# Wheeled guide and telepresence robot

**Who needs it, and why**
- We run visitor services in technology parks and offices, and we build and repair our own field equipment.
- Hosts cannot walk every visitor to a door. We need an indoor robot that drives there itself, shows a menu or a remote host, and looks at the person it serves.

**Size and volume**
- 20 a year.
- At most 1,300 mm high, 520 mm wide and 650 mm long with the head in any position.
- At most 40 kg, plus 5 kg of added equipment inside.

**Duty**
- Three hours at an average of 65 W, on 24 V.
- At least 0.6 m/s on level floors; 1:12 ramps and 13 mm thresholds.
- Stands still on a ramp without power, yet staff can push a dead robot away.
- Stops before stairs at full speed.
- Looks at least 50 degrees to each side.
- Stays upright under a steady 50 N push at head height.
- A visitor at the screen can reach an emergency stop.
- Indoor, dry, with dust and grit from entrance mats.

**Must fit**
- Our touch monitor: 10.4 inch, 1.5 kg, 262 x 217 x 46 mm, VESA 75 with M4. Its angle is set by hand and holds under a 10 N touch.
- Our wall dock: two contacts 90 mm apart, 133 mm above the floor, 28.8 V and 3 A; infrared beacon at 85 mm.

**Service**
- One person changes the batteries with hand tools, with the robot standing.

**Making**
- Our workshop and regular suppliers cover casting, moulding, printing, welding, machining, sheet and tube work, composites, plastics forming, coating and electronics.

---

## What ramps, thresholds and visitors ask

I size the drive for 45 kg, the mass limit plus equipment: 441 N.

- Ramp: 441/12 = 37 N, plus 2% rolling drag, makes 46 N. On two 200 mm wheels that is 2.3 N m each.
- Threshold: a driven tyre on a 13 mm edge has a lever of 49 mm. With 136 N on it, it asks 6.7 N m for a moment.
- Jolt: I take three times the tyre's load, about 400 N.
- Push: 50 N at the head's centre, 1,072 mm up. It loads the mast and tries to tip the robot.

## Where the wheels go

| Choice | Taken | Rejected, and why |
|---|---|---|
| Support | Two driven wheels ahead, two castors behind | A further castor in front: on a rigid base it lifts the tyres at a threshold |
| Wheel bearing | Own stub axle | Wheel on the gearbox shaft: 400 N acts at least 37 mm out, so 15 N m bends the gearbox |
| Pan drive | Servo beside the neck, with a belt | Servo on the neck's axis: it blocks the cables |
| Cover | Front and two sides | One piece: it cannot pass screen arm and head, and is a 740 mm deep draw |

The axle lies 172 mm behind the nose and 335 mm ahead of the rear wall. The batteries sit just behind it. The parts put the centre of mass about 107 mm behind the axle and 272 mm up, so the tyres carry 343 x (278 - 107)/278 = 211 N going forward.

Nothing rolls under the nose. An acetal skid there stands 15 mm clear, over a 13 mm threshold. At the foot of a 1:12 ramp the floor rises 11 mm under it.

## Keeping the wheel's load off the gearbox

Each axle runs in two sealed 6002 bearings, 15 mm apart between centres. The wheel's middle is 21.5 mm outside the outer one, which takes 400 x 36.5/15 = 970 N in a jolt; its static rating is about 2,850 N. The 15 mm journal sees 8.6 N m, or 26 MPa.

An Oldham coupling with an acetal disc passes torque only. Bearings, axle and motor form one cartridge, which slides into a 12 mm bracket dowelled to the floor.

| Axis | Needs | Has |
|---|---|---|
| Wheel, driving | 2.3 N m steady, 6.7 with a tyre at an edge, 9.8 with both castors at one | 4 rated, 10 peak |
| Wheel, unpowered on a ramp | 1.8 N m | 0.12 x 40 = 4.8 from the brake |
| Head pan | about 0.05 N m to start a 1 kg head | 1 N m rated; a third of the servo's 2 N m stall torque gives 1.3 through 2:1 |
| Screen tilt | 0.8 from weight + 0.8 from a 10 N touch | about 3 N m of friction |

The motor is a 60 W, 3,000 rpm unit with a 40:1 gearbox. At 72 rpm the robot makes 0.75 m/s.

For the tilt, two disc springs load two acetal washers with 750 N. At a mean radius of 7.8 mm and a friction coefficient of 0.25 that gives 2.9 N m. Screw heads in arc slots limit the screen to 35 to 55 degrees from upright.

## One mast for head, screen and cover

A 40 x 40 slotted profile stands on a 10 mm castor bridge. The push gives it 39 N m above its gussets, about 6 MPa. The gussets work harder: with the mast's foot taken as a hinge, each holds 180 N at a screw 30 mm up. That is 90 MPa at the fold of 3 mm steel, and at most 125 across the foot's screw holes.

The hollow neck turns in two 6804 bearings. A pin stops it at 62 degrees each way, before the servo meets its own ends. Camera and microphone leads twist inside the neck and end in a 10 mm plug, which passes the neck's 12 mm bush.

## Seeing the floor and the room

The cover's front edge is raised to leave a 33 mm slot above the deck for a 240 degree laser scanner. Eleven ultrasonic sensors ring the base. Infrared sensors watch the floor 125 mm ahead of the point where each tyre touches it. If 40 ms pass first, the robot must stop in 95 mm, at 3.0 m/s². It would pitch forward at 9.81 x 107/272 = 3.9 m/s².

## What twenty a year allows

Injection moulds and castings are out of proportion at this number. Three forming tools for the cover are not.

| Pieces | Material | Process and what it asks |
|---|---|---|
| Floor, decks, lid, equipment shelf, bulkheads, battery tray | Aluminium 5052-H32, 3 to 4 mm | Laser-cut, some bent; inside radius one thickness; clinch nuts and pressed-in standoffs give most threads |
| Base walls | 5052-H32, 2 mm | Cut, rolled or bent, powder-coated; three lengths with seams behind the wheels |
| Castor bridge | 5052-H32, 10 mm | Laser-cut and tapped |
| Drive brackets, neck housing, arm, collar | Aluminium 6061-T6 | Milled |
| Cartridges, wheel hubs, neck, flange | 6061-T6 | Turned; related diameters in one chucking where possible |
| Stub axles, coupling hubs | Steel C45 | Turned, milled or broached, blackened |
| Mast | Aluminium 6063-T6 | Sawn profile |
| Gussets, cheeks, servo and screen brackets | Steel S235, 2.5 to 3 mm | Cut; bent except the cheeks; zinc or powder |
| Cover | ABS, 4 mm | Vacuum-formed, trimmed, painted |
| Head; arm sleeve and hooks | PETG; ABS | Filament printed |
| Coupling discs, skid, friction washers | Acetal | Turned |
| Charging contacts | Brass C360 | Turned, flats milled, nickel-plated |

Monitor, computer, scanner, sensors, camera, gearmotors, wheels, castors, servo, belt and batteries are bought. The six circuit boards are of four kinds.

## Power, stopping and leads

Two 12 V, 12 Ah lead batteries hold 288 Wh; three hours at 65 W take 195. They suit the dock's 28.8 V. The mushroom button is on the left side, 764 mm up. Each of its two contacts drops one of two relays in series, which cuts the motors and closes the brakes. A release button on the hatch opens the brakes for pushing.

The motors' supply leads come down from the power board through grommets and cross under the battery tray. The monitor's leads leave through notches in the sleeve around its arm.

## Building it, and reaching the batteries

Floor, bulkheads and castor bridge with mast come first, then drive cartridges, walls, decks and wheels. Neck and head follow while the mast is bare, then screen arm, front cover and monitor. Batteries, lid, side covers and hatch go on last.

A battery change undoes only that last group: four hatch screws, four at the back of the sides and four in the lid. The leads of hatch and stop button are unplugged. Added equipment is unstrapped before the lid comes off; its shelf stays on the lid. The sides slide off backward, and the batteries lift out by straps.

## Check against the brief

| Target | Verdict |
|---|---|
| 1,300 x 520 x 650 mm | Met: 1,140 high, 464 wide, about 570 long with the head fully turned. The changes below make it 514 wide and 174 + 337 + 80 = 591 long over trim and rear panel, which leaves 59 for the contact edge at both ends together |
| 40 kg | Met on the parts' estimate: 35 kg; to be weighed |
| 5 kg of equipment | Met within 240 x 80 x 110 mm. The power board takes the rear deck's middle and its leads rise from there, so a shelf stands on the battery lid instead, 24 mm high and below the leads that cross the bay. Two 20 mm straps, which come with the robot but aren't in the model's parts list yet, lie in notches in its edges. 50 N mid-shelf on a 244 mm span and 80 mm strip gives 25 MPa |
| 3 h at 65 W, 24 V | To be tested; lead batteries yield less than nominal at 2.7 A |
| 0.6 m/s | Met: 0.75 |
| 1:12 ramp, driving and parked | Met: 2.3 of 4 N m; 1.8 of 4.8 |
| Push a dead robot | Partly met: the release button works while the batteries hold charge; with them flat or unplugged the brakes stay closed. Brakes with a spring-return hand release, both worked by one handle outside, must replace them; the motors' rear ends are only 4 mm apart, so they need the wider base |
| 13 mm threshold | To be tested; castors are the weak place |
| Stop before stairs | To be tested |
| 50 degrees each side | Met: 60 in use |
| 50 N push at head height | **Missed:** 343 x (218 - 107)/1,072 = 36 N backward, just after reversing; about 45 N sideways. Forward, 343 x 107/1,072 = 34 N lifts the castors and tips the robot about 7 degrees onto the skid; there it holds about 65 N, but the swing onto it has to be tested, and if that carries the robot over, the skid must move further forward |
| Stop within reach | Met: about 240 mm from the screen's middle |
| Monitor | Met: VESA 75; tilt friction to be tested |
| Dock | Met: contacts at 133 mm, 90 apart; receiver at 85 |
| Battery change | Met, with 12 screws |

The tipping shortfall is the price of a compact base, and it can hurt someone. Castors 80 mm further back, in a longer base with the mast left in place, must cure the backward case: 343 x (298 - 107)/1,072 = 61 N, less a few for the weight that moves back with them. Tyres and castors must also stand 25 mm further out on each side: a slanting push then has 166 mm to the line from a tyre to a castor wheel turned inward, so 343 x 166/1,072 = 53 N. That is close, and pushes from all sides have to be tested.

From rest, both 75 mm castors on a 13 mm edge ask 153 N, a grip of 0.73 at the tyres, so they may need a run-up; 80 mm further back they ask 119 N with 240 N on the tyres, a grip of 0.49. There is no contact bumper: a pressure-sensitive edge round the base, open at the charging contacts, must drop the stop button's two relays. The brakes' 96 N take about 130 mm to stop 45 kg from 0.75 m/s, more than the edge can give, so near people the robot must slow to a speed that has to be worked out from the edge's travel. The axle bearings' own lips are their only seals against grit, and the castors' wells are open into the base, so resistance to dust and grit isn't shown. Before release, either a felt ring outside each outer bearing and covers over the wells are added, or a run on gritty mats proves them needless. A fully turned head reaches about 40 mm behind the charging contacts, so the controller must turn it forward before docking and hold it there until the robot has left the dock, which keeps it about 10 mm ahead of their faces; the longer base will take the contacts past it.

The model that follows doesn't have these changes yet. Castors and drives move while the mast stays, so the castor bridge, the deck behind the cover, the leads to motors and rear panel and the aim of the floor sensors ahead of the tyres have to be worked out anew; the edge must also guard the tyres, which stand 60 mm outside the walls. It can do so only from in front and behind, as a width of 514 mm leaves 3 mm beside each tyre. Please keep the robot away from visitors until the longer, wider base, the contact edge, the slower driving near people and the new brakes are in, and until it has passed its tests at stairs and under the 50 N push.

design.py (build123d, millimetres) builds the pieces and their assembly, and ends with product, the parts list, where each made piece names the folder of its shop programs. Its other words: bodies: what moves as one, the first standing still; joins: how the copies of a body hold; joints: a tree, each at 0 in the pose drawn; stops: copies that meet at the end of a range; couples: gears, screws, belts and cables; rolls: how it runs on the floor; cables: drawn only; order: each copy with the way it comes from, and how far; show: about six seconds of the product at work; along: threaded on before the wire is fixed; carries: the load of its use; yearly: how many are made in a year; spec: the ratings, loads, sizes and flows of such a product; drives: what moves each axis. Part 1 of 4:

FILE: design.py
"""Wheeled guide and telepresence robot. +X is forward, +Y its left; the origin lies on the floor under the middle of the axle."""
import functools
import math

from build123d import *


MIN = (Align.CENTER, Align.CENTER, Align.MIN)
MAX = (Align.CENTER, Align.CENTER, Align.MAX)
SIDES = (-1, 1)
UP, DOWN, FORE, AFT = (0, 0, 1), (0, 0, -1), (1, 0, 0), (-1, 0, 0)


def sin(degrees):
    return math.sin(math.radians(degrees))


def cos(degrees):
    return math.cos(math.radians(degrees))


def tan(degrees):
    return math.tan(math.radians(degrees))


def both(*points):
    """Each point on the right and on the left."""
    return [(x, side * y) for x, y in points for side in SIDES]


def grid(length, width, x=0, y=0):
    return [(x + i * length / 2, y + j * width / 2) for i in SIDES for j in SIDES]


def circle(diameter, start=45):
    """Four places on a bolt circle."""
    return [(diameter / 2 * cos(start + 90 * k), diameter / 2 * sin(start + 90 * k)) for k in range(4)]


# Threads and fasteners
PITCH = {3: 0.5, 4: 0.7, 5: 0.8, 6: 1, 8: 1.25}
TAP_DRILL = {3: 2.5, 4: 3.3, 5: 4.2, 6: 5, 8: 6.8}
CLEAR = {3: 3.4, 4: 4.5, 5: 5.5, 6: 6.6, 8: 9}
SINK = {4: 9, 6: 13.5, 8: 18}  # ISO 10642
CLINCH = {3: (4.2, 6.3, 1.5), 4: (5.4, 7.9, 2), 5: (6.4, 8.7, 2)}  # shank, body, height
DRILL_POINT = 140
STANDOFF_D, STANDOFF_L = 4.2, 10
GROMMET_HOLE, GROMMET_BORE = 25, 19
BREAK = 0.4  # lead-in on turned edges
K6 = 0.01  # what a journal has over its bearing's bore

# Base
TRIM_Z, TRIM_T, TRIM_PROUD, TRIM_IN = 50, 4, 2, 22
FLOOR_Z, FLOOR_T, SHEET_GAP = TRIM_Z + TRIM_T, 4, 0.8
FLOOR_TOP = FLOOR_Z + FLOOR_T
WALL_T, WALL_TOP = 2, 206
FRAME_T, FRAME_PROUD, FRAME_IN = 4, 2, 30
DECK_Z, DECK_T, DECK_IN = WALL_TOP + FRAME_T, 3, 10
DECK_TOP = DECK_Z + DECK_T
BASE_HALF, BASE_REAR = 172, -335
BASE_CORNERS = [(BASE_REAR, 100), (-302, 150), (-256, BASE_HALF), (66, BASE_HALF), (106, 158)]
NOSE_R, NOSE_ANGLE, CORNER_R = 222, 43, 4
REAR_GAP = 78  # half the opening behind the rear panel
ARCH_W = 88  # hidden by the wheel
WALL_SCREWS = [(x, z) for x in (-70, 50) for z in (72, 192)]
SONAR_Z, SONAR_D, SONAR_FACE, SONAR_L, SONAR_HOLE, SONAR_FAN = 185, 16, 22, 20, 16.4, 23
TRIM_SCREWS = both((135, 95), (-100, 161), (-200, 161), (-323, 48))
DECK_SCREWS = both((41, 152), (-245, 152))
POST_W, POST_Y = 15, 88  # rear posts
POST_X = BASE_REAR + WALL_T + POST_W / 2
PANEL_HALF, PANEL_SCREW_Z = 98, (82, 182)  # rear panel and its fittings
SWITCH_AT, SWITCH_CUT = (26, 176), (22.2, 30)
SOCKET_AT, SOCKET_D = (-26, 176), 16
REAR_SONAR_Y, DOCK_SENSOR_Z = 62, 85
CONTACT_Y, CONTACT_Z, CONTACT_D, CONTACT_H, CONTACT_STEM, CONTACT_FLATS, CONTACT_PLAY = 45, 133, 22, 5, 10, 8, 0.3
WAVE_WASHER = (16, 10.2, 0.2, 0.8)  # outside, inside, thickness, height as fitted; 1.2 high when free
CONTACT_WASHER, SPRING_WASHER = (16, 4.3, 1.2), (7.6, 4.1, 0.9)  # the spring washer is pressed flat; 1.8 high when free
TERMINAL_T, TERMINAL_L = 0.8, 18.3  # ring terminal for M4
BLOCK_SIZE, BLOCK_SCREW_Y, CONTACT_CLEAR = (130, 34, 6), 18, 18  # one block on each face keeps contacts and terminals off the panel

# Bulkheads, batteries and boards
BULKHEAD_T, BULKHEAD_HALF, BULKHEAD_FLANGE, BULKHEAD_NOTCH = 3, 140, 26, (100, 22)
BULKHEAD_HOLE_X, BULKHEAD_FOOT_Y, BULKHEAD_NUT_Y, LID_NUT_Y, LID_EAR_Y = 18, (68, 126), 110, 131, 121
BATTERY = (98, 151, 95)  # 12 V 12 Ah block with 6.3 mm tabs
PAD_T, CLAMP_PAD_T, PAD_LEFT = 4, 6, 2 / 3  # the clamps' pads are squeezed by a third
END_PAD, END_PAD_SQUEEZE = (80, 20, 3), 0.8  # on the tray's ends
BAY_X, BAY_L = -90, BATTERY[0] + 4
TRAY_STANDOFF, TRAY_PITCH, TRAY_T, TRAY_H = (7.1, 16), (60, 210), 3, 30  # the cables cross the bay under the tray
TRAY_Z = FLOOR_Z + TRAY_STANDOFF[1] + TRAY_T
BATTERY_Y, BATTERY_Z = BATTERY[1] / 2 + 0.1, TRAY_Z + PAD_T
TRAY_HALF = BATTERY_Y + BATTERY[1] / 2 + END_PAD[2] - END_PAD_SQUEEZE
BAY_HALF = BATTERY[1] + 2  # the batteries lift out upward by their straps
TAB_AT, STRAP = (25, 45), (20, 1.2, 16)  # strap: width, thickness, rise of its loop
CLAMP_Y, CLAMP_W, CLAMP_T, CLAMP_HALF, CLAMP_FOOT, CLAMP_NUT_X = 112, 24, 2, 26, 48, 40
CLAMP_Z = BATTERY_Z + BATTERY[2] + PAD_LEFT * CLAMP_PAD_T + CLAMP_T
FUSE_AT, FUSE_T, FUSE_L, FUSE_CAP = (BAY_X - 4, 30), 12, 30, (14, 24)  # in the plus lead; it lies on the battery, beside the tab
NOTCH_X, NOTCH_W, EDGE_STRIP = BAY_X - 43, 24, (1.2, 4, 0.1)  # the leads' way past the lid; the strip's wall, legs and bite
SHELF_X, SHELF_W, SHELF_T, SHELF_H, SHELF_HALF, SHELF_FOOT, SHELF_PITCH = BAY_X + 8, 80, 3, 24, 122, 147, (52, 272)  # on the lid, between the batteries' leads and the computer
SHELF_NOTCH, SHELF_NOTCH_PITCH = (6, 22), 120  # for straps
BOARD_T, BOARD_HOLE = 1.6, 3.2
BOARD_SIZE, BOARD_PITCH, BOARD_Y, BOARD_Z, NOSE_BOARD_X = (76, 64), (68, 56), 84, 164, 60
POWER_SIZE, POWER_PITCH, POWER_AT = (90, 170), (82, 162), (-196, 0)
MOTOR_PLUGS = {"supply": (0, 25), "signal": (-20, -27), "motor": (1, -26)}  # where the upright sockets stand on the boards
CONTROL_PLUGS = {
    "supply": (-24, 26), "computer": (20, 26), "sense": (-4, 26), "right drive": (-33, 8), "left drive": (33, 8), "right encoder": (-33, -12), "left encoder": (33, -12),
    "front sonars": (-10, -26), "rear sonars": (10, -26),
}
SONAR_PLUGS = {
    **{f"sonar {k + 1}": (x, y) for k, (x, y) in enumerate([(0, -25), (12, -25), (-12, -25), (24, -25), (-24, -25), (-12, 25), (-24, 25)])},
    "control": (24, 25), **{f"cliff {k + 1}": (x, y) for k, (x, y) in enumerate([(32, -7), (32, 7), (12, 25), (0, 25)])},
}
POWER_PLUGS = {
    "battery": (34, 52), "switch": (14, 52), "5 V": (-32, 65), "12 V": (-32, 77), "charge": (36, 14), "left motor": (-30, -76), "right motor": (-14, -76),
    "stop": (39, -12), "reset": (39, -26), "release": (39, -38), "left brake": (39, -50), "right brake": (39, -62), "sense": (20, -79), "servo": (0, -79),
}
TERMINAL_PITCH, SWITCH_PITCH, PLUG_H, LANE_R = 7.2, 5.7, 8, 5.5
PEG_AT, PEG_D = (-5.6, -3.5), 1.8  # the peg that keys the switch's Mega-Fit socket, from its middle

# Drives; stations are measured outward from the robot's middle
WHEEL_D, WHEEL_W, WHEEL_Y = 200, 50, 207
AXLE_Z = WHEEL_D / 2
RIM_D, RIM_SEAT, RIM_HALF, RIM_T, RIM_PCD, RIM_PHASE = 114, 100, 22, 2, 60, 28
TREAD_GROOVES, TREAD_NOTCHES = (3.5, 10.5), 48
BRACKET_T, BRACKET_X = 12, (-82, 62)
BRACKET_OUT = BASE_HALF - WALL_T
BRACKET_Y = BRACKET_OUT - BRACKET_T / 2
BRACKET_SCREW_X, BRACKET_DOWEL_X, DOWEL_D = (-58, 38), (-42, 14), 5
BRACKET_WINDOWS, BRACKET_WINDOW_D = ((-36, 166), (16, 166)), 40
MOTOR_D, MOTOR_FACE, GEARBOX_L, MOTOR_L, BRAKE, ENCODER = 45, 131, 44, 64, (36, 14), (30, 7)
MOTOR_BOSS, MOTOR_PCD, MOTOR_SHAFT, MOTOR_SHAFT_END = 22, 34, 12, 148
CARTRIDGE_D, CARTRIDGE_IN, CARTRIDGE_OUT, CARTRIDGE_NOSE, CARTRIDGE_ROOM, CARTRIDGE_PCD = 62, 136, 194.5, 44, 46, 54
FLANGE_D, FLANGE_T, FLANGE_PCD = 84, 8, 74
BEARING_D, AXLE_D, AXLE_BEARING_W, BEARING_GAP, BEARING_AT = 32, 15, 9, 6, 166  # bearings 6002
SHOULDER_BORE, SHOULDER_T, AXLE_SHOULDER = 28, 2, 20
OUTER_BEARING_AT = BEARING_AT + AXLE_BEARING_W + BEARING_GAP
CLIP_AT, CLIP_T, CLIP_SLOT, CLIP_GROOVE = OUTER_BEARING_AT + AXLE_BEARING_W, 1.2, 1.3, 33.7  # DIN 472
HUB_AT, HUB_FLANGE, HUB_D, HUB_END, CAP_T = CLIP_AT + BEARING_GAP, 76, 40, 213, 5
AXLE_END, AXLE_KEY, AXLE_KEY_AT = HUB_END - 0.5, (5, 12, 3, 2.3), 204  # DIN 6885: width, length, depth in shaft and hub
MOTOR_KEY, MOTOR_KEY_AT = (4, 10, 2.5, 1.8), 142.5
COUPLING_D, COUPLING_AT, COUPLING_L, DISC_T, TENON_W, TENON_H, COUPLING_PLAY, AXLE_HEAD_T = 36, 137.5, 11, 10, 8, 4, 0.4, 4
DISC_AT = COUPLING_AT + COUPLING_L + COUPLING_PLAY
AXLE_HEAD_AT = DISC_AT + DISC_T + COUPLING_PLAY

# Castors and floor sensors
CASTOR_D, CASTOR_W, CASTOR_H, CASTOR_TRAIL, CASTOR_PLATE, CASTOR_PITCH, CASTOR_T = 75, 25, 100, 30, (77, 67), (61.5, 51.5), 2.5
CASTOR_AT, CASTOR_WELL, MOUNT_T = (-248, 90), 136, 10  # one in each rear corner; the tyres carry the rest
PILLARS, PILLAR_D = both((-180, 140), (-303, 22)), 16
BRIDGE_CORNERS = [(-313, 32), (-294, 46), (-292, 126), (-178, 154), (-166, 134), (-204, 70)]
SKID_X, SKID_D, SKID_TIP, SKID_CLEAR = 125, 40, 16, 15  # it clears a 13 mm threshold and the foot of a 1:12 ramp, and catches the nose in a hard stop
CLIFF_TILT, CLIFF_PITCH, CLIFF_WINDOW, CLIFF_LENS = 55, 37, (9, 24), 7  # tilt from plumb
CLIFF_T, CLIFF_W, CLIFF_FOOT, CLIFF_FLANGE, CLIFF_UP, CLIFF_SCREW = 3, 46, 18, 23, 14, (-11, 15)
CLIFF_AT = ((71, 113, 60), (115, 41, 14))  # x, y and heading: they watch the floor 125 ahead of each tyre, and 220 ahead of the axle
REAR_CLIFF_AT = (52, 96)  # on the rear panel, behind the castors
CONVERTER_AT, CONVERTER, CONVERTER_PITCH = both((CASTOR_AT[0], 78)), (46, 74, 26), 88  # the bridge takes their heat

# On the decks
SCANNER_X, SCANNER_W, SCANNER_H, SCANNER_HEAD, SCANNER_PITCH = 106, 50, 41, (40, 29), 36
SCANNER_Z = DECK_Z - 1 - SCANNER_H
HANGER_T, HANGER_W, HANGER_HALF, HANGER_FOOT, HANGER_NUT_Y = 2, 36, 31, 54, 46
COMPUTER_X, COMPUTER, SOCKET_Z, BUFFER_PITCH, BUFFER_D, BUFFER_H = 24, (115, 165, 45), 18, (64, 140), 15, 30  # it stands above the scanner's beam
REAR_GROMMET, NOSE_GROMMET = (-262, 102), (10, -112)
SHELL_POSTS, SHELL_POST_D, LUG_Z = both((42, 130)), 12, 244

# Mast and pan drive
NECK_X, MAST_W, MAST_R, MAST_Z, MAST_TOP = -270, 40, 4, CASTOR_H + MOUNT_T, 782
SLOT_W, SLOT_LIP, SLOT_DEEP, SLOT_ROOM = 8.2, 4.5, 12.2, 20  # profile with 8 mm slots
GUSSET_T, GUSSET_H, GUSSET_FOOT, GUSSET_SCREW_Z, GUSSET_NUTS = 3, 84, 48, (30, 68), ((-11, 36), (11, 36))
CHEEK_T, CHEEK_Z, CHEEK_TOP, CHEEK_SCREW_Z, CHEEK_HOLES = 3, 712, 895, (726, 766), ((-12, 849), (25, 884))
HOUSING_Z, HOUSING_STEP, HOUSING_W, HOUSING_FRONT, HOUSING_BORE, HOUSING_R = 837, 900, 36, 34, 22, 3
NECK_D, JOURNAL_D, NECK_BORE, NECK_STEP, NECK_LOW, NECK_SHOULDER = 28, 20, 15, 25, 815, 23.5
NECK_BEARING_W, NECK_BEARING_Z, NECK_GROOVE = 7, 905, 19  # bearings 6804, circlip DIN 471
BELT_PITCH, BELT_W, BELT_TEETH, BELT_Z, NECK_TEETH, SERVO_TEETH = 3, 9, 60, 823, 32, 16  # HTD 3M
BELT_SPAN = 53.45  # follows from the belt's length
SERVO_X, SERVO_Z, SERVO_CASE, SERVO_AXIS, SERVO_PITCH = NECK_X + BELT_SPAN, 801, (40.4, 20, 26.7, 10), 10.1, (49.5, 10)
SERVO_MID = SERVO_X + SERVO_CASE[0] / 2 - SERVO_AXIS
SERVO_BRACKET_T, SERVO_BRACKET_W = 3, 34
TIE, TIE_Z, LEAD_D, LEAD_Y = (4.8, 1.3), (500, 650), 4, 10.5
PIN, PIN_HOLE, SEAT_PIN_AT = (4, 8), 3.98, 10  # pins in cheeks and servo bracket stand on the mast's end, and set their heights
DOG = (2.5, 2)  # ISO 4028 for M4: the points of the set screws enter holes in the neck, and clock pulley and head
HEAD_PLUG = (10, 35)  # each half; it passes the neck's bush

# Shell
SHELL_T = 4
BACK_X, BACK_LEAN, BACK_VEE = -336, 3, 8  # the back is two flat faces that meet in a ridge
SHELL_ROWS = (  # z, half width, half width of the back, x of the crease, width of its facet, x of the nose
    (222, 183, 159, 72, 14, 173),
    (280, 183, 154, 76, 14, 178),
    (337, 172, 145, 29, 13, 119),
    (394, 161, 136, -14, 12, 68),
    (451, 149, 127, -50, 10, 24),
    (508, 137, 119, -80, 8, -13),
    (565, 124, 111, -105, 6, -45),
    (622, 111, 102, -125, 5, -72),
    (678, 98, 91, -142, 4, -96),
    (735, 84, 79, -159, 4, -119),
    (792, 70, 66, -178, 4, -144),
    (849, 56, 52, -199, 4, -172),
    (905, 41, 37, -223, 4, -204),
    (962, 25, 21, -251, 4, -240),
    (1019, 9, 5, -281, 4, -272),  # the run of the faces beyond the top
)
SHELL_LOW, SKIRT_Z, SHELL_TOP = SHELL_ROWS[0][0], SHELL_ROWS[1][0], SHELL_ROWS[-2][0]
SKIRT_BLEND, FACET_R = 8, 8  # half the height of the round between skirt and sweep; the rounds of the creases
SHELL_WASTE = (25, 10)  # formed on below, and at the other edges, and cut off
SHELL_RIM = SHELL_TOP - 1.5  # free under the collar, so that the plastic can grow
# The shell is three vacuum formings: a front, and two sides that lap over it at the creases and slide off backward
SEAM_LAP, SEAM_GAP, SEAM_DRAFT, SEAM_LEAD, SEAM_BACK, LAP_FOOT_X = 40, 0.6, 1.5, 4, NECK_X + HOUSING_W / 2 + 2, 31
SEAM_STEP = SHELL_T + SEAM_GAP + (SEAM_LAP + SEAM_LEAD) * tan(SEAM_DRAFT)
FRONT_ROWS = tuple((z, half - SEAM_STEP, half - SEAM_STEP, crease + SEAM_LEAD, facet - SEAM_LEAD / 2, nose, SEAM_DRAFT) for z, half, _, crease, facet, nose in SHELL_ROWS)
# The covers hang on slotted angles; their screws lie under the laps, under the screen and at the back
ANGLE_T, ANGLE_W, ANGLE_END, ANGLE_PLAY, LUG_W, LUG_SCREW_Z, SHELL_HOLE = 3, 24, 11, 3, 40, 260, 5.5
BACK_SCREWS, SHELL_BRACKET_SLOT = ((86, 258), (44, 690)), 22  # across the back, and up the ridge
HOOK_X, HOOK, HOOK_H, HOOK_LEAD = 18, (36, 18, 4), 18, 4  # length of its foot and of its tongue, thickness of the tongue
# Four more hooks in each side reach behind the front's lap, which is pinched between two foam pads at each of them
SEAM_HOOK, SEAM_HOOK_Z, SEAM_HOOK_BACK, SIDE_LEAN = (22, 30, 6), range(390, 900, 165), SEAM_LAP + 8, 14
SEAM_PAD, SEAM_PAD_LEFT, LAP_PAD_BACK, CEMENT = (10, HOOK_H, 1.5), 1, 15, 0.05  # the pads are squeezed by a third
LIP_Z, LIP_PAD = 783, (12, 2)  # the front's top screw goes into the servo's bracket
GAP_Z, GAP_FROM, GAP_RAMP = 246, -120, 60  # the scanner looks out under the raised front edge
ARM_WINDOW, TRIM_R = (62, 40), 7
SLEEVE_BACK, SLEEVE_GAP, SLEEVE_PLAY, SLEEVE_SCREW, SLEEVE_GRIP, LEAD_Z = -208, 1.5, 0.2, (-200, 863), 8, 850  # a sleeve on the arm fills the window
HATCH_T, HATCH_Z, HATCH_HALF, HATCH_LAP = 2, (290, 600), (127, 92), 22
HATCH_SCREWS = ((112, 330), (86, 560))
STOP_AT, STOP_HOLE = (-240, 764), 22.5  # x and height on the left side, in reach from the screen; IEC 60947-5-1
BUTTON_AT, BUTTON_D = (48, 520), 16  # reset on the right, brake release on the left
SPEAKER_AT, SPEAKER_W, SPEAKER_PITCH = (56, 400), 52, 42
VENT, VENT_Y, VENT_Z = (50, 5), 50, (325, 336, 347, 455, 466, 477)
COLLAR_W, COLLAR_H, COLLAR_LEAN, COLLAR_R, COLLAR_BORE, COLLAR_PITCH, FELT = 48, 24, 8, 4, 29, 28, (32, 3)
STOP_PIN_Z, STOP_PIN_R, STOP_POCKET = 4.5, 17, (17.4, 7.5)  # a pin in the neck runs in a pocket under the collar

# Screen
TILT, TILT_RANGE = 47, (35, 55)  # from upright
PIVOT_X, PIVOT_Z, PIVOT_DEPTH = -141, 857, 78
ARM_W, ARM_H, ARM_NOSE, ARM_R, ARM_SCREW_Z, ARM_GRIP = 36, 32, 14, 8, 9, 48
TILT_STOP_R, TILT_SLOT = 17, 8.8  # the heads of two M5 screws end the tilt
FRICTION_D, WASHER_T, WASHER_SEAT, WASHER_LEAD = 24, 1.6, 1, 1  # how far it stands out, and lies in the arm
CONE_WASHER = (14, 7.2, 0.8, 0.9)  # disc spring DIN 2093 A 14, as fitted; 1.1 high when free
SCREEN_BRACKET_T, SCREEN_BRACKET_W, EAR_HALF, EAR_R, VESA = 2.5, 95, 22, 12, 75  # VESA MIS-D 75, M4
MONITOR, BEZEL_T, MONITOR_RIM, MONITOR_BACK, PICTURE, BEZEL_ARCH = (212, 262, 46), 20, 25, (184, 236), (158, 211), 5
PLUG_AT = (110, -6, -35)
BROW_HOLE, BROW_HOLE_X, BACK_STEP, BACK_STEP_X = 3, -100, 3, -4  # the hole in the bezel's brow; the lower half of the back is set in, round the bracket's pad

# Head
PAN, PAN_STOP, HEAD_PITCH, HEAD_Z = -22, 62, 15, 1072
HEAD_W, HEAD_H, HEAD_D, HEAD_FLAT, HEAD_R, HEAD_EDGE, HEAD_T, FACE_T = 216, 113, 110, 188, 25, 7, 3, 4
HEAD_SEAM, HEAD_SLOT, HEAD_PLAY, KEY_HOLE = 46, 32, 0.4, 6
EYE, EYE_R, EYE_Y, EYE_Z, EYE_T, EYE_LEDGE, EYE_RECESS = (45, 22), 8, 33, 25, 2, 2.5, 1.6
HEAD_BOSSES, BOSS_D = both((45, 70), (-44, 70)), 9  # z and y
CAMERA, CAMERA_X, CAMERA_PITCH, DRIVER_NOTCH = (28, 170, 30), 20, 45, (12, -18)
NECK_FLANGE_Z, NECK_FLANGE, NECK_FLANGE_PCD = 1024, (44, 10), 35
CARRIER_Z, CARRIER_T, CARRIER_W, CARRIER_HOLE, CARRIER_NUTS = NECK_FLANGE_Z + NECK_FLANGE[1], 3, 80, 20, both((-10, 26), (12, 26))
MIC_AT, MIC = (25, 52), (12, 6)


# Shared features

def seat(point, way, x=None):
    """The place of a part whose +Z points along way."""
    return Location(Plane(point, x_dir=x, z_dir=way))


def at(points, z, way=UP):
    return [seat((x, y, z), way) for x, y in points]


def drilled(d, depth):
    """A blind hole, with the drill's point."""
    return [(0, 0), (d / 2, 0), (d / 2, -depth), (0, -depth - d / 2 / tan(DRILL_POINT / 2))]


def drill_depth(m, depth):
    return depth + 3 * PITCH[m]


def tapped(m, depth):
    """A blind thread, with the tap drill's hole under it."""
    return [(0, 0), (m / 2, 0), (m / 2, -depth), (TAP_DRILL[m] / 2, -depth), *drilled(TAP_DRILL[m], drill_depth(m, depth))[2:]]


def turned(profile):
    with BuildPart(mode=Mode.PRIVATE) as part:
        with BuildSketch(Plane.XZ):
            Polygon(*profile, align=None)
        revolve(axis=Axis.Z)
    return part.part


def eased(profile, size=BREAK):
    """A turned profile (anticlockwise, radius and height) with its square outer corners broken."""
    out = []
    for before, corner, after in zip(profile[-1:] + profile[:-1], profile, profile[1:] + profile[:1]):
        a, b = Vector(corner) - Vector(before), Vector(after) - Vector(corner)
        if corner[0] > 0 and a.normalized().cross(b.normalized()).Z > 0.99 and min(a.length, b.length) > 2 * size:
            out += [tuple(Vector(corner) + step * size)[:2] for step in (-a.normalized(), b.normalized())]
        else:
            out.append(corner)
    return out


def steps(outside, inside=()):
    """The profile of a turned piece from rows of (diameter, from, to)."""
    outer = [(d / 2, z) for d, low, high in outside for z in (low, high)]
    inner = [(d / 2, z) for d, low, high in inside for z in (low, high)] or [(0, outer[0][1]), (0, outer[-1][1])]
    return eased(outer + inner[::-1])


def ring(outer, inner, length):
    return steps([(outer, 0, length)], [(inner, 0, length)])


def beside(points, shift, radii, closed=False):
    """The edges of a path that runs shift to the left of a polyline whose corners are rounded by radii."""
    points, spots = [Vector(p) for p in points], []
    for k, point in enumerate(points):
        a, b = (point - points[k - 1]).normalized(), (points[(k + 1) % len(points)] - point).normalized()
        if not closed and k in (0, len(points) - 1):
            way = b if k == 0 else a
            spots.append([point + Vector(-way.Y, way.X) * shift])
            continue
        turn, inward = math.degrees(math.atan2(a.cross(b).Z, a.dot(b))), (b - a).normalized()
        hand = math.copysign(1, turn)
        radius = max(radii[k] - hand * shift, 1)
        centre = point + inward * ((hand * shift + radius) / cos(turn / 2))
        spots.append([centre + Vector(a.Y, -a.X) * hand * radius, centre - inward * radius, centre + Vector(b.Y, -b.X) * hand * radius])
    lines = [Edge.make_line(a[-1], b[0]) for a, b in zip(spots, spots[1:] + spots[:closed])]
    return lines + [Edge.make_three_point_arc(*spot) for spot in spots if len(spot) == 3], spots[0][0], spots[-1][-1]


def bent(points, t, radii=None):
    """The section of a bent sheet that lies to the right of a polyline; unless radii are given, the inside radius is one thickness."""
    turns = [(Vector(b) - Vector(a)).cross(Vector(c) - Vector(b)).Z for a, b, c in zip(points, points[1:], points[2:])]
    radii = radii or [0, *(t if turn > 0 else 2 * t for turn in turns), 0]
    (near, a, b), (far, c, d) = beside(points, 0, radii), beside(points, -t, radii)
    face = Face(Wire([*near, *far, Edge.make_line(a, c), Edge.make_line(b, d)]))
    return face if face.normal_at().Z > 0 else -face


# Base

NOSE_POINT = (BASE_CORNERS[-1][0] + BASE_CORNERS[-1][1] * tan(NOSE_ANGLE), 0)
NOSE_CENTRE = NOSE_POINT[0] - NOSE_R / cos(NOSE_ANGLE)
BASE_PATH = [*BASE_CORNERS, NOSE_POINT, *((x, -y) for x, y in BASE_CORNERS[::-1])]
BASE_RADII = [NOSE_R if point == NOSE_POINT else CORNER_R for point in BASE_PATH]
BULKHEAD_PLACES = [Pos(BAY_X + BAY_L / 2, 0, FLOOR_TOP), Pos(BAY_X - BAY_L / 2, 0, FLOOR_TOP) * Rot(0, 0, 180)]
BULKHEAD_FEET = both(*((BAY_X + way * (BAY_L / 2 + BULKHEAD_HOLE_X), y) for way in (1, -1) for y in BULKHEAD_FOOT_Y))
BULKHEAD_SCREWS, LID_SCREWS = (both(*((BAY_X + way * (BAY_L / 2 + BULKHEAD_HOLE_X), y) for way in (1, -1))) for y in (BULKHEAD_NUT_Y, LID_NUT_Y))
TRAY_SCREWS, CLAMP_SCREWS = grid(*TRAY_PITCH, BAY_X), [(BAY_X + way * CLAMP_NUT_X, side * CLAMP_Y) for side in SIDES for way in SIDES]
BRACKET_SCREWS = both(*((x, BRACKET_Y) for x in BRACKET_SCREW_X))
SHELF_SCREWS = grid(*SHELF_PITCH, SHELF_X)
BRACKET_DOWELS = both(*((x, BRACKET_Y) for x in BRACKET_DOWEL_X))
REAR_POSTS = both((POST_X, POST_Y))
GUSSET_SCREWS = both(*((NECK_X + x, MAST_W / 2 + y) for x, y in GUSSET_NUTS))
CONVERTER_SCREWS = [(x, y + way * CONVERTER_PITCH / 2) for x, y in CONVERTER_AT for way in SIDES]
HANGER_SCREWS, BUFFERS = both((SCANNER_X, HANGER_NUT_Y)), grid(*BUFFER_PITCH, COMPUTER_X)
BOARD_FIXINGS, POWER_FIXINGS = grid(*BOARD_PITCH), grid(*POWER_PITCH) + [(way * POWER_PITCH[0] / 2, 0) for way in SIDES]
POWER_STANDOFFS, FLOOR_STANDOFFS = [(POWER_AT[0] + x, POWER_AT[1] + y) for x, y in POWER_FIXINGS], grid(*BOARD_PITCH[::-1], NOSE_BOARD_X)
PANEL_SCREWS = [(side * POST_Y, z) for side in SIDES for z in PANEL_SCREW_Z]
CLIFF_SEAT = Rot(0, -CLIFF_TILT, 0) * Pos(CLIFF_UP, 0, CLIFF_T)  # the sensor on its bracket
FLOOR_CLIFFS = [Pos(x, side * y) * Rot(0, 0, side * heading) for x, y, heading in CLIFF_AT for side in SIDES]
PANEL_CLIFFS = [Pos(side * REAR_CLIFF_AT[0], REAR_CLIFF_AT[1]) * Rot(0, 0, -90) for side in SIDES]


def cliff_screws(places):
    return [tuple((place * Pos(point)).position)[:2] for place in places for point in both(CLIFF_SCREW)]


def cliff_windows(places, depth):
    """Where the sensors look aslant through a plate of that depth."""
    lens = CLIFF_SEAT.position
    with BuildSketch(mode=Mode.PRIVATE) as windows:
        with Locations(*(place * Pos(lens.X + (lens.Z + depth / 2) * tan(CLIFF_TILT), 0) for place in places)):
            RectangleRounded(depth * tan(CLIFF_TILT) + CLIFF_LENS / cos(CLIFF_TILT) + 1, CLIFF_WINDOW[1], 2)
    return windows.sketch


def base_plan(proud):
    """The base's outline, proud of the wall's outside by so much."""
    face = Face(Wire(beside(BASE_PATH, proud, BASE_RADII, closed=True)[0]))
    return face if face.normal_at().Z > 0 else -face


def sonar_seats():
    """Three in the nose, one on each front corner, and two at each rear corner."""
    seats = [seat((NOSE_CENTRE + NOSE_R * cos(a), NOSE_R * sin(a), SONAR_Z), (cos(a), sin(a), 0), UP) for a in (-SONAR_FAN, 0, SONAR_FAN)]
    for k in (3, 1, 0):
        (x0, y0), (x1, y1) = BASE_CORNERS[k:k + 2]
        seats += [seat(((x0 + x1) / 2, side * (y0 + y1) / 2, SONAR_Z), (y0 - y1, side * (x1 - x0), 0), UP) for side in SIDES]
    return seats


SONARS = sonar_seats()


def make_floor_plate():
    with BuildPart() as floor:
        with BuildSketch():
            add(base_plan(-WALL_T - SHEET_GAP))
            for points, d in (
                (both(CASTOR_AT), CASTOR_WELL),
                (BRACKET_SCREWS + PILLARS, CLEAR[6]),
                (REAR_POSTS + BULKHEAD_FEET, CLEAR[5]),
                ([(SKID_X, 0)], CLEAR[8]),
                (TRAY_SCREWS, TRAY_STANDOFF[0]),
                (FLOOR_STANDOFFS, STANDOFF_D),
                (BRACKET_DOWELS, DOWEL_D + 0.03),
                (TRIM_SCREWS, 4),
                (cliff_screws(FLOOR_CLIFFS), CLEAR[3]),
            ):
                with Locations(*points):
                    Circle(d / 2, mode=Mode.SUBTRACT)
            add(cliff_windows(FLOOR_CLIFFS, FLOOR_T), mode=Mode.SUBTRACT)
        extrude(amount=FLOOR_T)
    return floor.part


def make_edge_trim():
    with BuildPart() as trim:
        with BuildSketch():
            add(base_plan(TRIM_PROUD))
            add(base_plan(-TRIM_IN), mode=Mode.SUBTRACT)
            for points, d in ((both(CASTOR_AT), CASTOR_WELL), (TRIM_SCREWS, CLEAR[4]), (BRACKET_SCREWS + REAR_POSTS, 12)):
                with Locations(*points):
                    Circle(d / 2, mode=Mode.SUBTRACT)
            add(cliff_windows(FLOOR_CLIFFS, FLOOR_T + TRIM_T), mode=Mode.SUBTRACT)
        extrude(amount=TRIM_T)
    return trim.part


@functools.cache
def whole_wall():
    # It is made in three lengths, which meet on the drive brackets behind the wheels
    with BuildPart(mode=Mode.PRIVATE) as wall:
        with BuildSketch(Plane.XY.offset(FLOOR_Z)):
            add(bent([(BASE_REAR, REAR_GAP), *BASE_PATH, (BASE_REAR, -REAR_GAP)], WALL_T, [0, *BASE_RADII, 0]))
        extrude(amount=WALL_TOP - FLOOR_Z)
        with BuildSketch(Plane.XZ):
            with Locations((0, AXLE_Z - ARCH_W / 2)):
                SlotCenterToCenter(ARCH_W, ARCH_W, rotation=90)
            with Locations(*WALL_SCREWS):
                Circle(CLEAR[4] / 2)
        extrude(amount=BASE_HALF + 1, both=True, mode=Mode.SUBTRACT)
        with Locations(*SONARS):
            Cylinder(SONAR_HOLE / 2, 4 * WALL_T, mode=Mode.SUBTRACT)
        with Locations(*(seat((BASE_REAR, y, z), AFT) for y, z in PANEL_SCREWS)):
            Cylinder(CLEAR[4] / 2, 3 * WALL_T, mode=Mode.SUBTRACT)
    return wall.part


def make_base_wall():
    with BuildPart() as wall:
        add(whole_wall())
        split(bisect_by=Plane.YZ.offset(SHEET_GAP / 2))
    return wall.part


def make_left_wall():
    with BuildPart() as wall:
        add(whole_wall())
        with Locations((-SHEET_GAP / 2, 0, 0)):
            Box(-2 * BASE_REAR, 2 * BASE_HALF, 2 * WALL_TOP, align=(Align.MAX, Align.MIN, Align.MIN), mode=Mode.INTERSECT)
    return wall.part


def make_right_wall():
    with BuildPart() as wall:
        mirror(make_left_wall(), about=Plane.XZ)
    return wall.part


def make_top_frame():
    with BuildPart() as frame:
        with BuildSketch():
            add(base_plan(FRAME_PROUD))
            add(base_plan(-FRAME_IN), mode=Mode.SUBTRACT)
            with Locations(*DECK_SCREWS):
                Circle(CLINCH[5][0] / 2, mode=Mode.SUBTRACT)
            with Locations((BAY_X, 0)):  # lets the batteries pass
                RectangleRounded(BAY_L + 2, 2 * BAY_HALF, 3, mode=Mode.SUBTRACT)
        extrude(amount=FRAME_T)
        with Locations(*at(BRACKET_SCREWS + REAR_POSTS, FRAME_T)):
            CounterSinkHole(CLEAR[4] / 2, SINK[4] / 2, counter_sink_angle=90)
    return frame.part


def lid_plan(proud):
    """Across the bay, with an ear on each end of both bulkheads."""
    with BuildSketch(mode=Mode.PRIVATE) as plan:
        with Locations((BAY_X, 0)):
            Rectangle(BAY_L + 2 * proud, 2 * BASE_HALF)
        with Locations(*both((BAY_X, BASE_HALF))):
            RectangleRounded(BAY_L + 2 * (BULKHEAD_FLANGE + proud), 2 * (BASE_HALF - LID_EAR_Y + proud), 3)
    return plan.sketch


def deck_plan(end):
    """What lies behind (0) or in front of (-1) the batteries' lid."""
    with BuildSketch(mode=Mode.PRIVATE) as plan:
        add(base_plan(-DECK_IN))
        add(lid_plan(SHEET_GAP / 2), mode=Mode.SUBTRACT)
    return plan.faces().sort_by(Axis.X)[end]


def make_deck():
    with BuildPart() as deck:
        with BuildSketch():
            add(deck_plan(0))
            for points, d in (
                (DECK_SCREWS[2:] + BULKHEAD_SCREWS[2:], CLEAR[5]),
                (GUSSET_SCREWS + SHELL_BRACKET_SCREWS, CLINCH[5][0]),
                (POWER_STANDOFFS, STANDOFF_D),
                (both(REAR_GROMMET), GROMMET_HOLE),
            ):
                with Locations(*points):
                    Circle(d / 2, mode=Mode.SUBTRACT)
            with Locations((BASE_REAR, 0)):  # open to the back, so that the deck comes off past the mast
                RectangleRounded(2 * (NECK_X - BASE_REAR + SHEET_GAP) + MAST_W, MAST_W + 2 * SHEET_GAP, 2, mode=Mode.SUBTRACT)
        extrude(amount=DECK_T)
    return deck.part


def make_nose_deck():
    """It lifts off with computer and scanner, over the motors and their boards."""
    with BuildPart() as deck:
        with BuildSketch():
            add(deck_plan(-1))
            for points, d in (
                (DECK_SCREWS[:2] + BULKHEAD_SCREWS[:2] + SHELL_POSTS, CLEAR[5]),
                (BUFFERS, CLEAR[4]),
                (HANGER_SCREWS, CLEAR[3]),
                ([NOSE_GROMMET], GROMMET_HOLE),
                ([(SCANNER_X, 0)], SCANNER_HEAD[0] + 3),
            ):
                with Locations(*points):
                    Circle(d / 2, mode=Mode.SUBTRACT)
        extrude(amount=DECK_T)
    return deck.part


def lid_notch(grow=0):
    with BuildSketch(mode=Mode.PRIVATE) as notch:
        with Locations((NOTCH_X - NOTCH_W / 2, 0)):
            SlotCenterToCenter(NOTCH_W, NOTCH_W + 2 * grow)
    return notch.sketch


def make_battery_lid():
    """It carries no lead: its notch is open to the back, so it lifts off while the batteries are still plugged in."""
    with BuildPart() as lid:
        with BuildSketch():
            add(lid_plan(-SHEET_GAP / 2))
            add(base_plan(-DECK_IN), mode=Mode.INTERSECT)
            add(lid_notch(), mode=Mode.SUBTRACT)
            for points, d in ((LID_SCREWS, CLEAR[5]), (CLAMP_SCREWS, CLEAR[4]), (SHELF_SCREWS, CLINCH[5][0])):
                with Locations(*points):
                    Circle(d / 2, mode=Mode.SUBTRACT)
        extrude(amount=DECK_T)
    return lid.part


def make_equipment_shelf():
    """About the middle of its place on the lid; straps pass under it, and lie in the notches in its edges."""
    right = [(SHELF_HALF, SHELF_H), (SHELF_HALF, SHELF_T), (SHELF_FOOT, SHELF_T)]
    with BuildPart() as shelf:
        with BuildSketch(Plane.YZ):
            add(bent([*((-y, z) for y, z in right[::-1]), *right], SHELF_T))
        extrude(amount=SHELF_W / 2, both=True)
        with GridLocations(*SHELF_PITCH, 2, 2):
            Hole(CLEAR[5] / 2, SHELF_T)
        with BuildSketch(Plane.XY.offset(SHELF_H)):
            with GridLocations(SHELF_W, SHELF_NOTCH_PITCH, 2, 2):
                Rectangle(*SHELF_NOTCH)
        extrude(amount=-SHELF_T, mode=Mode.SUBTRACT)
    return shelf.part


POST_L = WALL_TOP - FLOOR_TOP
POST_THREADS = [((0, 0, 0), DOWN, 5, 12), ((0, 0, POST_L), UP, 4, 12), *(((-POST_W / 2, 0, z - FLOOR_TOP), AFT, 4, 10) for z in PANEL_SCREW_Z)]


def make_rear_post():
    with BuildPart() as post:
        Box(POST_W, POST_W, POST_L, align=MIN)
        for point, way, m, depth in POST_THREADS:
            add(seat(point, way) * turned(tapped(m, depth)), mode=Mode.SUBTRACT)
    return post.part


def make_rear_panel():
    """Drawn as seen from inside: X runs to the robot's left, Y is the height."""
    with BuildPart() as panel:
        with BuildSketch():
            with Locations((0, (FLOOR_Z + WALL_TOP) / 2)):
                RectangleRounded(2 * PANEL_HALF, WALL_TOP - FLOOR_Z - 2, 4)
            for points, d in (
                (PANEL_SCREWS, CLEAR[4]),
                ([(0, DOCK_SENSOR_Z), *((side * REAR_SONAR_Y, SONAR_Z) for side in SIDES)], SONAR_HOLE),
                (cliff_screws(PANEL_CLIFFS), CLEAR[3]),
                ([SOCKET_AT], SOCKET_D + 0.3),
                ([(side * CONTACT_Y, CONTACT_Z) for side in SIDES], CONTACT_CLEAR),
                ([(side * BLOCK_SCREW_Y, CONTACT_Z) for side in SIDES], CLEAR[4]),
            ):
                with Locations(*points):
                    Circle(d / 2, mode=Mode.SUBTRACT)
            with Locations(SWITCH_AT):
                Rectangle(*SWITCH_CUT, mode=Mode.SUBTRACT)
            add(cliff_windows(PANEL_CLIFFS, WALL_T), mode=Mode.SUBTRACT)
        extrude(amount=WALL_T)
    return panel.part


def make_contact_block():
    with BuildPart() as block:
        with BuildSketch():
            SlotOverall(*BLOCK_SIZE[:2])
            with GridLocations(2 * BLOCK_SCREW_Y, 0, 2, 1):
                Circle(CLEAR[4] / 2, mode=Mode.SUBTRACT)
        extrude(amount=BLOCK_SIZE[2])
        with BuildSketch():  # keyed to the stems' flats
            with GridLocations(2 * CONTACT_Y, 0, 2, 1):
                Circle((CONTACT_STEM + CONTACT_PLAY) / 2)
            Rectangle(BLOCK_SIZE[0], CONTACT_FLATS + CONTACT_PLAY, mode=Mode.INTERSECT)
        extrude(amount=BLOCK_SIZE[2], mode=Mode.SUBTRACT)
    return block.part


STEM_L = 2 * BLOCK_SIZE[2] + WALL_T + WAVE_WASHER[3]
CONTACT = steps([(CONTACT_STEM, -STEM_L, 0), (CONTACT_D, 0, CONTACT_H)])
CONTACT_THREADS = [((0, 0, -STEM_L), DOWN, 4, 9)]


def threaded(profile, threads):
    """A turned piece with its blind threads."""
    with BuildPart(mode=Mode.PRIVATE) as part:
        add(turned(profile))
        for point, way, m, depth in threads:
            add(seat(point, way) * turned(tapped(m, depth)), mode=Mode.SUBTRACT)
    return part.part


def make_charging_contact():
    """Its stem stands proud of the blocks, so the screw clamps washer and terminal on brass alone; a wave washer takes up the play in the blocks."""
    with BuildPart() as contact:
        add(threaded(CONTACT, CONTACT_THREADS))
        with GridLocations(0, CONTACT_FLATS + CONTACT_STEM, 1, 2):
            Box(CONTACT_STEM, CONTACT_STEM, STEM_L, align=MAX, mode=Mode.SUBTRACT)
    return contact.part


def make_cliff_bracket():
    """About its bend; +X is the way that the sensor looks."""
    with BuildPart() as bracket:
        with BuildSketch(Plane.XZ):
            add(bent([(CLIFF_FLANGE * cos(CLIFF_TILT), CLIFF_FLANGE * sin(CLIFF_TILT)), (0, 0), (-CLIFF_FOOT, 0)], CLIFF_T))
        extrude(amount=CLIFF_W / 2, both=True)
        with BuildSketch(Plane(CLIFF_SEAT)):
            RectangleRounded(*CLIFF_WINDOW, 2)
            with GridLocations(0, CLIFF_PITCH, 1, 2):
                Circle(3 / 2)
        extrude(amount=-CLIFF_T, mode=Mode.SUBTRACT)
        with Locations(*at(both(CLIFF_SCREW), CLIFF_T)):
            Hole(3 / 2, CLIFF_T)
    return bracket.part


# Bulkheads and batteries

BULKHEAD_H = DECK_Z - FLOOR_TOP
BOARD_STANDOFFS = [point for k in (-1, 0, 1) for point in grid(*BOARD_PITCH, k * BOARD_Y, BOARD_Z - FLOOR_TOP)]


def make_bulkhead():
    with BuildPart() as bulkhead:
        with BuildSketch(Plane.XZ):
            add(bent([(BULKHEAD_FLANGE, 0), (0, 0), (0, BULKHEAD_H), (BULKHEAD_FLANGE, BULKHEAD_H)], BULKHEAD_T))
        extrude(amount=BULKHEAD_HALF, both=True)
        with BuildSketch(Plane.YZ):  # the cables' way
            RectangleRounded(BULKHEAD_NOTCH[0], 2 * BULKHEAD_NOTCH[1], 5)
        extrude(amount=BULKHEAD_FLANGE, mode=Mode.SUBTRACT)
        with BuildSketch(Plane.YZ):
            with Locations(*BOARD_STANDOFFS):
                Circle(STANDOFF_D / 2)
        extrude(amount=BULKHEAD_T, mode=Mode.SUBTRACT)
        with Locations(*both(*((BULKHEAD_HOLE_X, y) for y in BULKHEAD_FOOT_Y))):
            Cylinder(CLINCH[5][0] / 2, BULKHEAD_T, align=MIN, mode=Mode.SUBTRACT)
        with Locations(*at(both((BULKHEAD_HOLE_X, BULKHEAD_NUT_Y), (BULKHEAD_HOLE_X, LID_NUT_Y)), BULKHEAD_H)):
            Hole(CLINCH[5][0] / 2, BULKHEAD_T)
    return bulkhead.part


def make_battery_tray():
    """About the middle of its top face."""
    with BuildPart() as tray:
        with BuildSketch(Plane.YZ):
            add(bent([(-TRAY_HALF, TRAY_H), (-TRAY_HALF, 0), (TRAY_HALF, 0), (TRAY_HALF, TRAY_H)], TRAY_T))
        extrude(amount=BATTERY[0] / 2 - 1, both=True)
        with GridLocations(*TRAY_PITCH, 2, 2):
            Hole(CLEAR[5] / 2, TRAY_T)
    return tray.part


def make_tray_pad():
    with BuildPart() as pad:
        with BuildSketch():
            RectangleRounded(BATTERY[0] - 2, 2 * BATTERY[1] - 4, 3)
            with GridLocations(*TRAY_PITCH, 2, 2):  # for the screws' heads
                Circle(6, mode=Mode.SUBTRACT)
        extrude(amount=PAD_T)
    return pad.part


def make_end_pad():
    with BuildPart() as pad:
        with BuildSketch():
            RectangleRounded(*END_PAD[:2], 2)
        extrude(amount=END_PAD[2])
    return pad.part


def hat(half, foot, height, t):
    """A hat section that hangs by its feet, about the middle of its floor."""
    right = [(half, 0), (half, height), (foot, height)]
    return bent([*((-x, z) for x, z in right[::-1]), *right], t)


def make_battery_clamp():
    height = DECK_Z - CLAMP_Z
    with BuildPart() as clamp:
        with BuildSketch(Plane.XZ):
            add(hat(CLAMP_HALF, CLAMP_FOOT, height, CLAMP_T))
        extrude(amount=CLAMP_W / 2, both=True)
        with GridLocations(2 * CLAMP_NUT_X, 0, 2, 1):
            Hole(CLINCH[4][0] / 2, 2 * height)
    return clamp.part


def make_clamp_pad():
    with BuildPart() as pad:
        with BuildSketch():
            RectangleRounded(2 * (CLAMP_HALF - CLAMP_T), CLAMP_W, 2)
        extrude(amount=CLAMP_PAD_T)
    return pad.part


def make_board(size=BOARD_SIZE, fixings=BOARD_FIXINGS):
    with BuildPart() as board:
        with BuildSketch():
            Rectangle(*size)
            with Locations(*fixings):
                Circle(BOARD_HOLE / 2, mode=Mode.SUBTRACT)
        extrude(amount=BOARD_T)
    return board.part


def make_motor_board():
    return make_board()


def make_control_board():
    return make_board()


def make_sonar_board():
    return make_board()


def make_power_board():
    with BuildPart() as board:
        add(make_board(POWER_SIZE, POWER_FIXINGS))
        with Locations(Pos(POWER_PLUGS["switch"]) * Pos(PEG_AT)):
            Hole(PEG_D / 2)
    return board.part


# Drives

BRACKET_LOW, BRACKET_HIGH = FLOOR_TOP - AXLE_Z, WALL_TOP - AXLE_Z
BRACKET_FACE_THREADS = [*((point, 5) for point in circle(FLANGE_PCD)), *(((x, z - AXLE_Z), 4) for x, z in WALL_SCREWS)]
BRACKET_EDGE_THREADS = [((x, y, -BRACKET_T / 2), (0, way, 0), m, 14) for x in BRACKET_SCREW_X for y, way, m in ((BRACKET_LOW, -1, 6), (BRACKET_HIGH, 1, 4))]
DOWEL_DEPTH, DOWEL_L = 7, 10


def make_drive_bracket():
    """About the axle: X is forward, Y up. The same piece serves both sides."""
    with BuildPart() as bracket:
        with BuildSketch():
            with Locations((BRACKET_X[0], BRACKET_LOW)):
                Rectangle(BRACKET_X[1] - BRACKET_X[0], BRACKET_HIGH - BRACKET_LOW, align=Align.MIN)
            Circle(CARTRIDGE_D / 2, mode=Mode.SUBTRACT)
            with Locations(*((x, z - AXLE_Z) for x, z in BRACKET_WINDOWS)):
                Circle(BRACKET_WINDOW_D / 2, mode=Mode.SUBTRACT)
            for point, m in BRACKET_FACE_THREADS:
                with Locations(point):
                    Circle(m / 2, mode=Mode.SUBTRACT)
        extrude(amount=-BRACKET_T)
        for point, way, m, depth in BRACKET_EDGE_THREADS:
            add(seat(point, way) * turned(tapped(m, depth)), mode=Mode.SUBTRACT)
        for x in BRACKET_DOWEL_X:
            add(seat((x, BRACKET_LOW, -BRACKET_T / 2), (0, -1, 0)) * turned(drilled(DOWEL_D, DOWEL_DEPTH)), mode=Mode.SUBTRACT)
    return bracket.part


CARTRIDGE = steps(
    [(CARTRIDGE_D - 0.05, CARTRIDGE_IN, BRACKET_OUT), (FLANGE_D, BRACKET_OUT, BRACKET_OUT + FLANGE_T), (CARTRIDGE_NOSE, BRACKET_OUT + FLANGE_T, CARTRIDGE_OUT)],
    [(CARTRIDGE_ROOM, CARTRIDGE_IN, BEARING_AT - SHOULDER_T), (SHOULDER_BORE, BEARING_AT - SHOULDER_T, BEARING_AT), (BEARING_D, BEARING_AT, CARTRIDGE_OUT)],
)
CARTRIDGE_THREADS = [((x, y, CARTRIDGE_IN), DOWN, 4, 10) for x, y in circle(CARTRIDGE_PCD, 0)]


def make_cartridge():
    with BuildPart() as cartridge:
        add(threaded(CARTRIDGE, CARTRIDGE_THREADS))
        with Locations((0, 0, CLIP_AT)):
            Cylinder(CLIP_GROOVE / 2, CLIP_SLOT, align=MIN, mode=Mode.SUBTRACT)
        with Locations(*at(circle(FLANGE_PCD), BRACKET_OUT + FLANGE_T)):
            Hole(CLEAR[5] / 2, FLANGE_T)
    return cartridge.part


MOTOR_PLATE_T = CARTRIDGE_IN - MOTOR_FACE
MOTOR_PLATE = steps([(CARTRIDGE_D - 0.5, 0, MOTOR_PLATE_T), (CARTRIDGE_ROOM - 0.05, MOTOR_PLATE_T, MOTOR_PLATE_T + 1)], [(MOTOR_BOSS + 0.1, 0, MOTOR_PLATE_T + 1)])


def make_motor_plate():
    with BuildPart() as plate:
        add(turned(MOTOR_PLATE))
        with Locations(*at(circle(MOTOR_PCD), MOTOR_PLATE_T + 1)):
            CounterSinkHole(CLEAR[4] / 2, SINK[4] / 2, counter_sink_angle=90)
        with Locations(*circle(CARTRIDGE_PCD, 0)):
            Hole(CLEAR[4] / 2)
    return plate.part


TENON = TENON_W - 0.1  # slides in the disc
COUPLING_HUB = ring(COUPLING_D, MOTOR_SHAFT, COUPLING_L + TENON_H)
COUPLING_DISC = ring(COUPLING_D, 8, DISC_T)
AXLE_LOW = AXLE_HEAD_AT - TENON_H
AXLE = steps([(COUPLING_D, AXLE_LOW, AXLE_HEAD_AT + AXLE_HEAD_T), (AXLE_SHOULDER, AXLE_HEAD_AT + AXLE_HEAD_T, BEARING_AT), (AXLE_D + K6, BEARING_AT, AXLE_END)])
AXLE_THREADS = [((0, 0, AXLE_END), UP, 6, 14)]


def make_coupling_hub():
    """The motor's half of the Oldham coupling."""
    with BuildPart() as hub:
        add(turned(COUPLING_HUB))
        with Locations(*((side * (TENON + COUPLING_D) / 2, 0, COUPLING_L) for side in SIDES)):
            Box(COUPLING_D, COUPLING_D, TENON_H, align=MIN, mode=Mode.SUBTRACT)
        with BuildSketch():
            Rectangle(MOTOR_SHAFT / 2 + MOTOR_KEY[3], MOTOR_KEY[0], align=(Align.MIN, Align.CENTER))
        extrude(amount=COUPLING_L + TENON_H, mode=Mode.SUBTRACT)
    return hub.part


def make_coupling_disc():
    with BuildPart() as disc:
        add(turned(COUPLING_DISC))
        Box(TENON_W, COUPLING_D, TENON_H, align=MIN, mode=Mode.SUBTRACT)
        with Locations((0, 0, DISC_T)):
            Box(COUPLING_D, TENON_W, TENON_H, align=MAX, mode=Mode.SUBTRACT)
    return disc.part

def make_stub_axle():
    """Its inner end is the other half of the coupling."""
    with BuildPart() as axle:
        add(threaded(AXLE, AXLE_THREADS))
        with Locations(*((0, side * (TENON + COUPLING_D) / 2, AXLE_LOW) for side in SIDES)):
            Box(COUPLING_D, COUPLING_D, TENON_H, align=MIN, mode=Mode.SUBTRACT)
        with BuildSketch(Plane.YZ.offset(AXLE_D / 2 - AXLE_KEY[2])):
            with Locations((0, AXLE_KEY_AT)):
                SlotOverall(AXLE_KEY[1], AXLE_KEY[0], rotation=90)
        extrude(amount=AXLE_KEY[0], mode=Mode.SUBTRACT)
    return axle.part


INNER_SPACER = steps(  # its flange centres it in the outer spacer until the axle is pressed through
    [(AXLE_SHOULDER, 0, 1), (SHOULDER_BORE - 0.6, 1, BEARING_GAP - 1), (AXLE_SHOULDER, BEARING_GAP - 1, BEARING_GAP)], [(AXLE_D + 0.1, 0, BEARING_GAP)],
)
OUTER_SPACER = ring(BEARING_D - 0.1, SHOULDER_BORE, BEARING_GAP)
HUB_SPACER = ring(AXLE_SHOULDER, AXLE_D + 0.1, HUB_AT - CLIP_AT)
HUB_FLANGE_T = WHEEL_Y - RIM_T - HUB_AT
HUB = steps([(HUB_FLANGE, 0, HUB_FLANGE_T), (HUB_D - 0.1, HUB_FLANGE_T, HUB_END - HUB_AT)], [(AXLE_D + 0.04, 0, HUB_END - HUB_AT)])
HUB_CAP = eased([(CLEAR[6] / 2, 0), (HUB_D / 2 - 0.05, 0), (HUB_D / 2 - 0.05, CAP_T), (SINK[6] / 2, CAP_T), (CLEAR[6] / 2, CAP_T - (SINK[6] - CLEAR[6]) / 2)])


def make_inner_spacer():
    return turned(INNER_SPACER)


def make_outer_spacer():
    return turned(OUTER_SPACER)


def make_hub_spacer():
    """It bears on the outer bearing's inner ring, and turns clear of the circlip's lugs."""
    return turned(HUB_SPACER)


def make_wheel_hub():
    with BuildPart() as hub:
        add(turned(HUB))
        with Locations(*circle(RIM_PCD, RIM_PHASE)):
            Hole(6 / 2)
        with BuildSketch():
            Rectangle(AXLE_D / 2 + AXLE_KEY[3], AXLE_KEY[0], align=(Align.MIN, Align.CENTER))
        extrude(amount=HUB_END - HUB_AT, mode=Mode.SUBTRACT)
    return hub.part


def make_hub_cap():
    return turned(HUB_CAP)


# Castor mounts

PILLAR_L = CASTOR_H - FLOOR_TOP
PILLAR = steps([(PILLAR_D, 0, PILLAR_L)])
PILLAR_THREADS = [((0, 0, 0), DOWN, 6, 14), ((0, 0, PILLAR_L), UP, 6, 14)]
SKID_H, SKID_CONE = FLOOR_Z - SKID_CLEAR, (SKID_D - SKID_TIP) / 2
SKID = eased([(0, -SKID_H), (SKID_TIP / 2, -SKID_H), (SKID_D / 2, SKID_CONE - SKID_H), (SKID_D / 2, 0), (0, 0)])
SKID_THREADS = [((0, 0, 0), UP, 8, 19)]


def make_castor_bridge():
    with BuildPart() as bridge:
        with BuildSketch() as plan:
            Polygon(*BRIDGE_CORNERS[::-1], *((x, -y) for x, y in BRIDGE_CORNERS), align=None)
            fillet(plan.vertices(), 6)
            for points, d in ((PILLARS, CLEAR[6]), (CONVERTER_SCREWS, 4), *((grid(*CASTOR_PITCH, *point), 8) for point in both(CASTOR_AT))):
                with Locations(*points):
                    Circle(d / 2, mode=Mode.SUBTRACT)
        extrude(amount=MOUNT_T)
        with Locations(seat((NECK_X, 0, 0), DOWN)):
            CounterSinkHole(CLEAR[8] / 2, SINK[8] / 2, counter_sink_angle=90)
    return bridge.part


def make_castor_pillar():
    return threaded(PILLAR, PILLAR_THREADS)


def make_nose_skid():
    return threaded(SKID, SKID_THREADS)


# On the decks

SHELL_POST = steps([(SHELL_POST_D, 0, LUG_Z - DECK_TOP)])
SHELL_POST_THREADS = [((0, 0, 0), DOWN, 5, 11), ((0, 0, LUG_Z - DECK_TOP), UP, 5, 11)]
HANGER_H = DECK_Z - SCANNER_Z


def make_shell_post():
    return threaded(SHELL_POST, SHELL_POST_THREADS)


def make_scanner_bracket():
    with BuildPart() as bracket:
        with BuildSketch(Plane.YZ):
            add(hat(HANGER_HALF, HANGER_FOOT, HANGER_H, HANGER_T))
        extrude(amount=HANGER_W / 2, both=True)
        with Locations(*both((0, SCANNER_PITCH / 2))):
            Hole(CLEAR[3] / 2)
        with Locations(*both((0, HANGER_NUT_Y))):
            Hole(CLINCH[3][0] / 2, 2 * HANGER_H)
    return bracket.part


# Mast and pan drive

MAST_THREADS = [((0, 0, 0), DOWN, 8, 20)]
SEAT_PIN_Z = MAST_TOP + PIN[0] / 2


def mast_section():
    lip, floor = MAST_W / 2 - SLOT_LIP, MAST_W / 2 - SLOT_DEEP
    half = [(floor, 5.5), (lip - 3.2, SLOT_ROOM / 2), (lip, SLOT_ROOM / 2), (lip, SLOT_W / 2), (MAST_W / 2 + 1, SLOT_W / 2)]
    with BuildSketch(mode=Mode.PRIVATE) as section:
        RectangleRounded(MAST_W, MAST_W, MAST_R)
        with PolarLocations(0, 4):
            Polygon(*((x, -y) for x, y in half), *half[::-1], align=None, mode=Mode.SUBTRACT)
        Circle(TAP_DRILL[8] / 2, mode=Mode.SUBTRACT)
    return section.sketch


def make_mast():
    with BuildPart() as mast:
        extrude(mast_section(), amount=MAST_TOP - MAST_Z)
        Cylinder(8 / 2, MAST_THREADS[0][3], align=MIN, mode=Mode.SUBTRACT)
    return mast.part
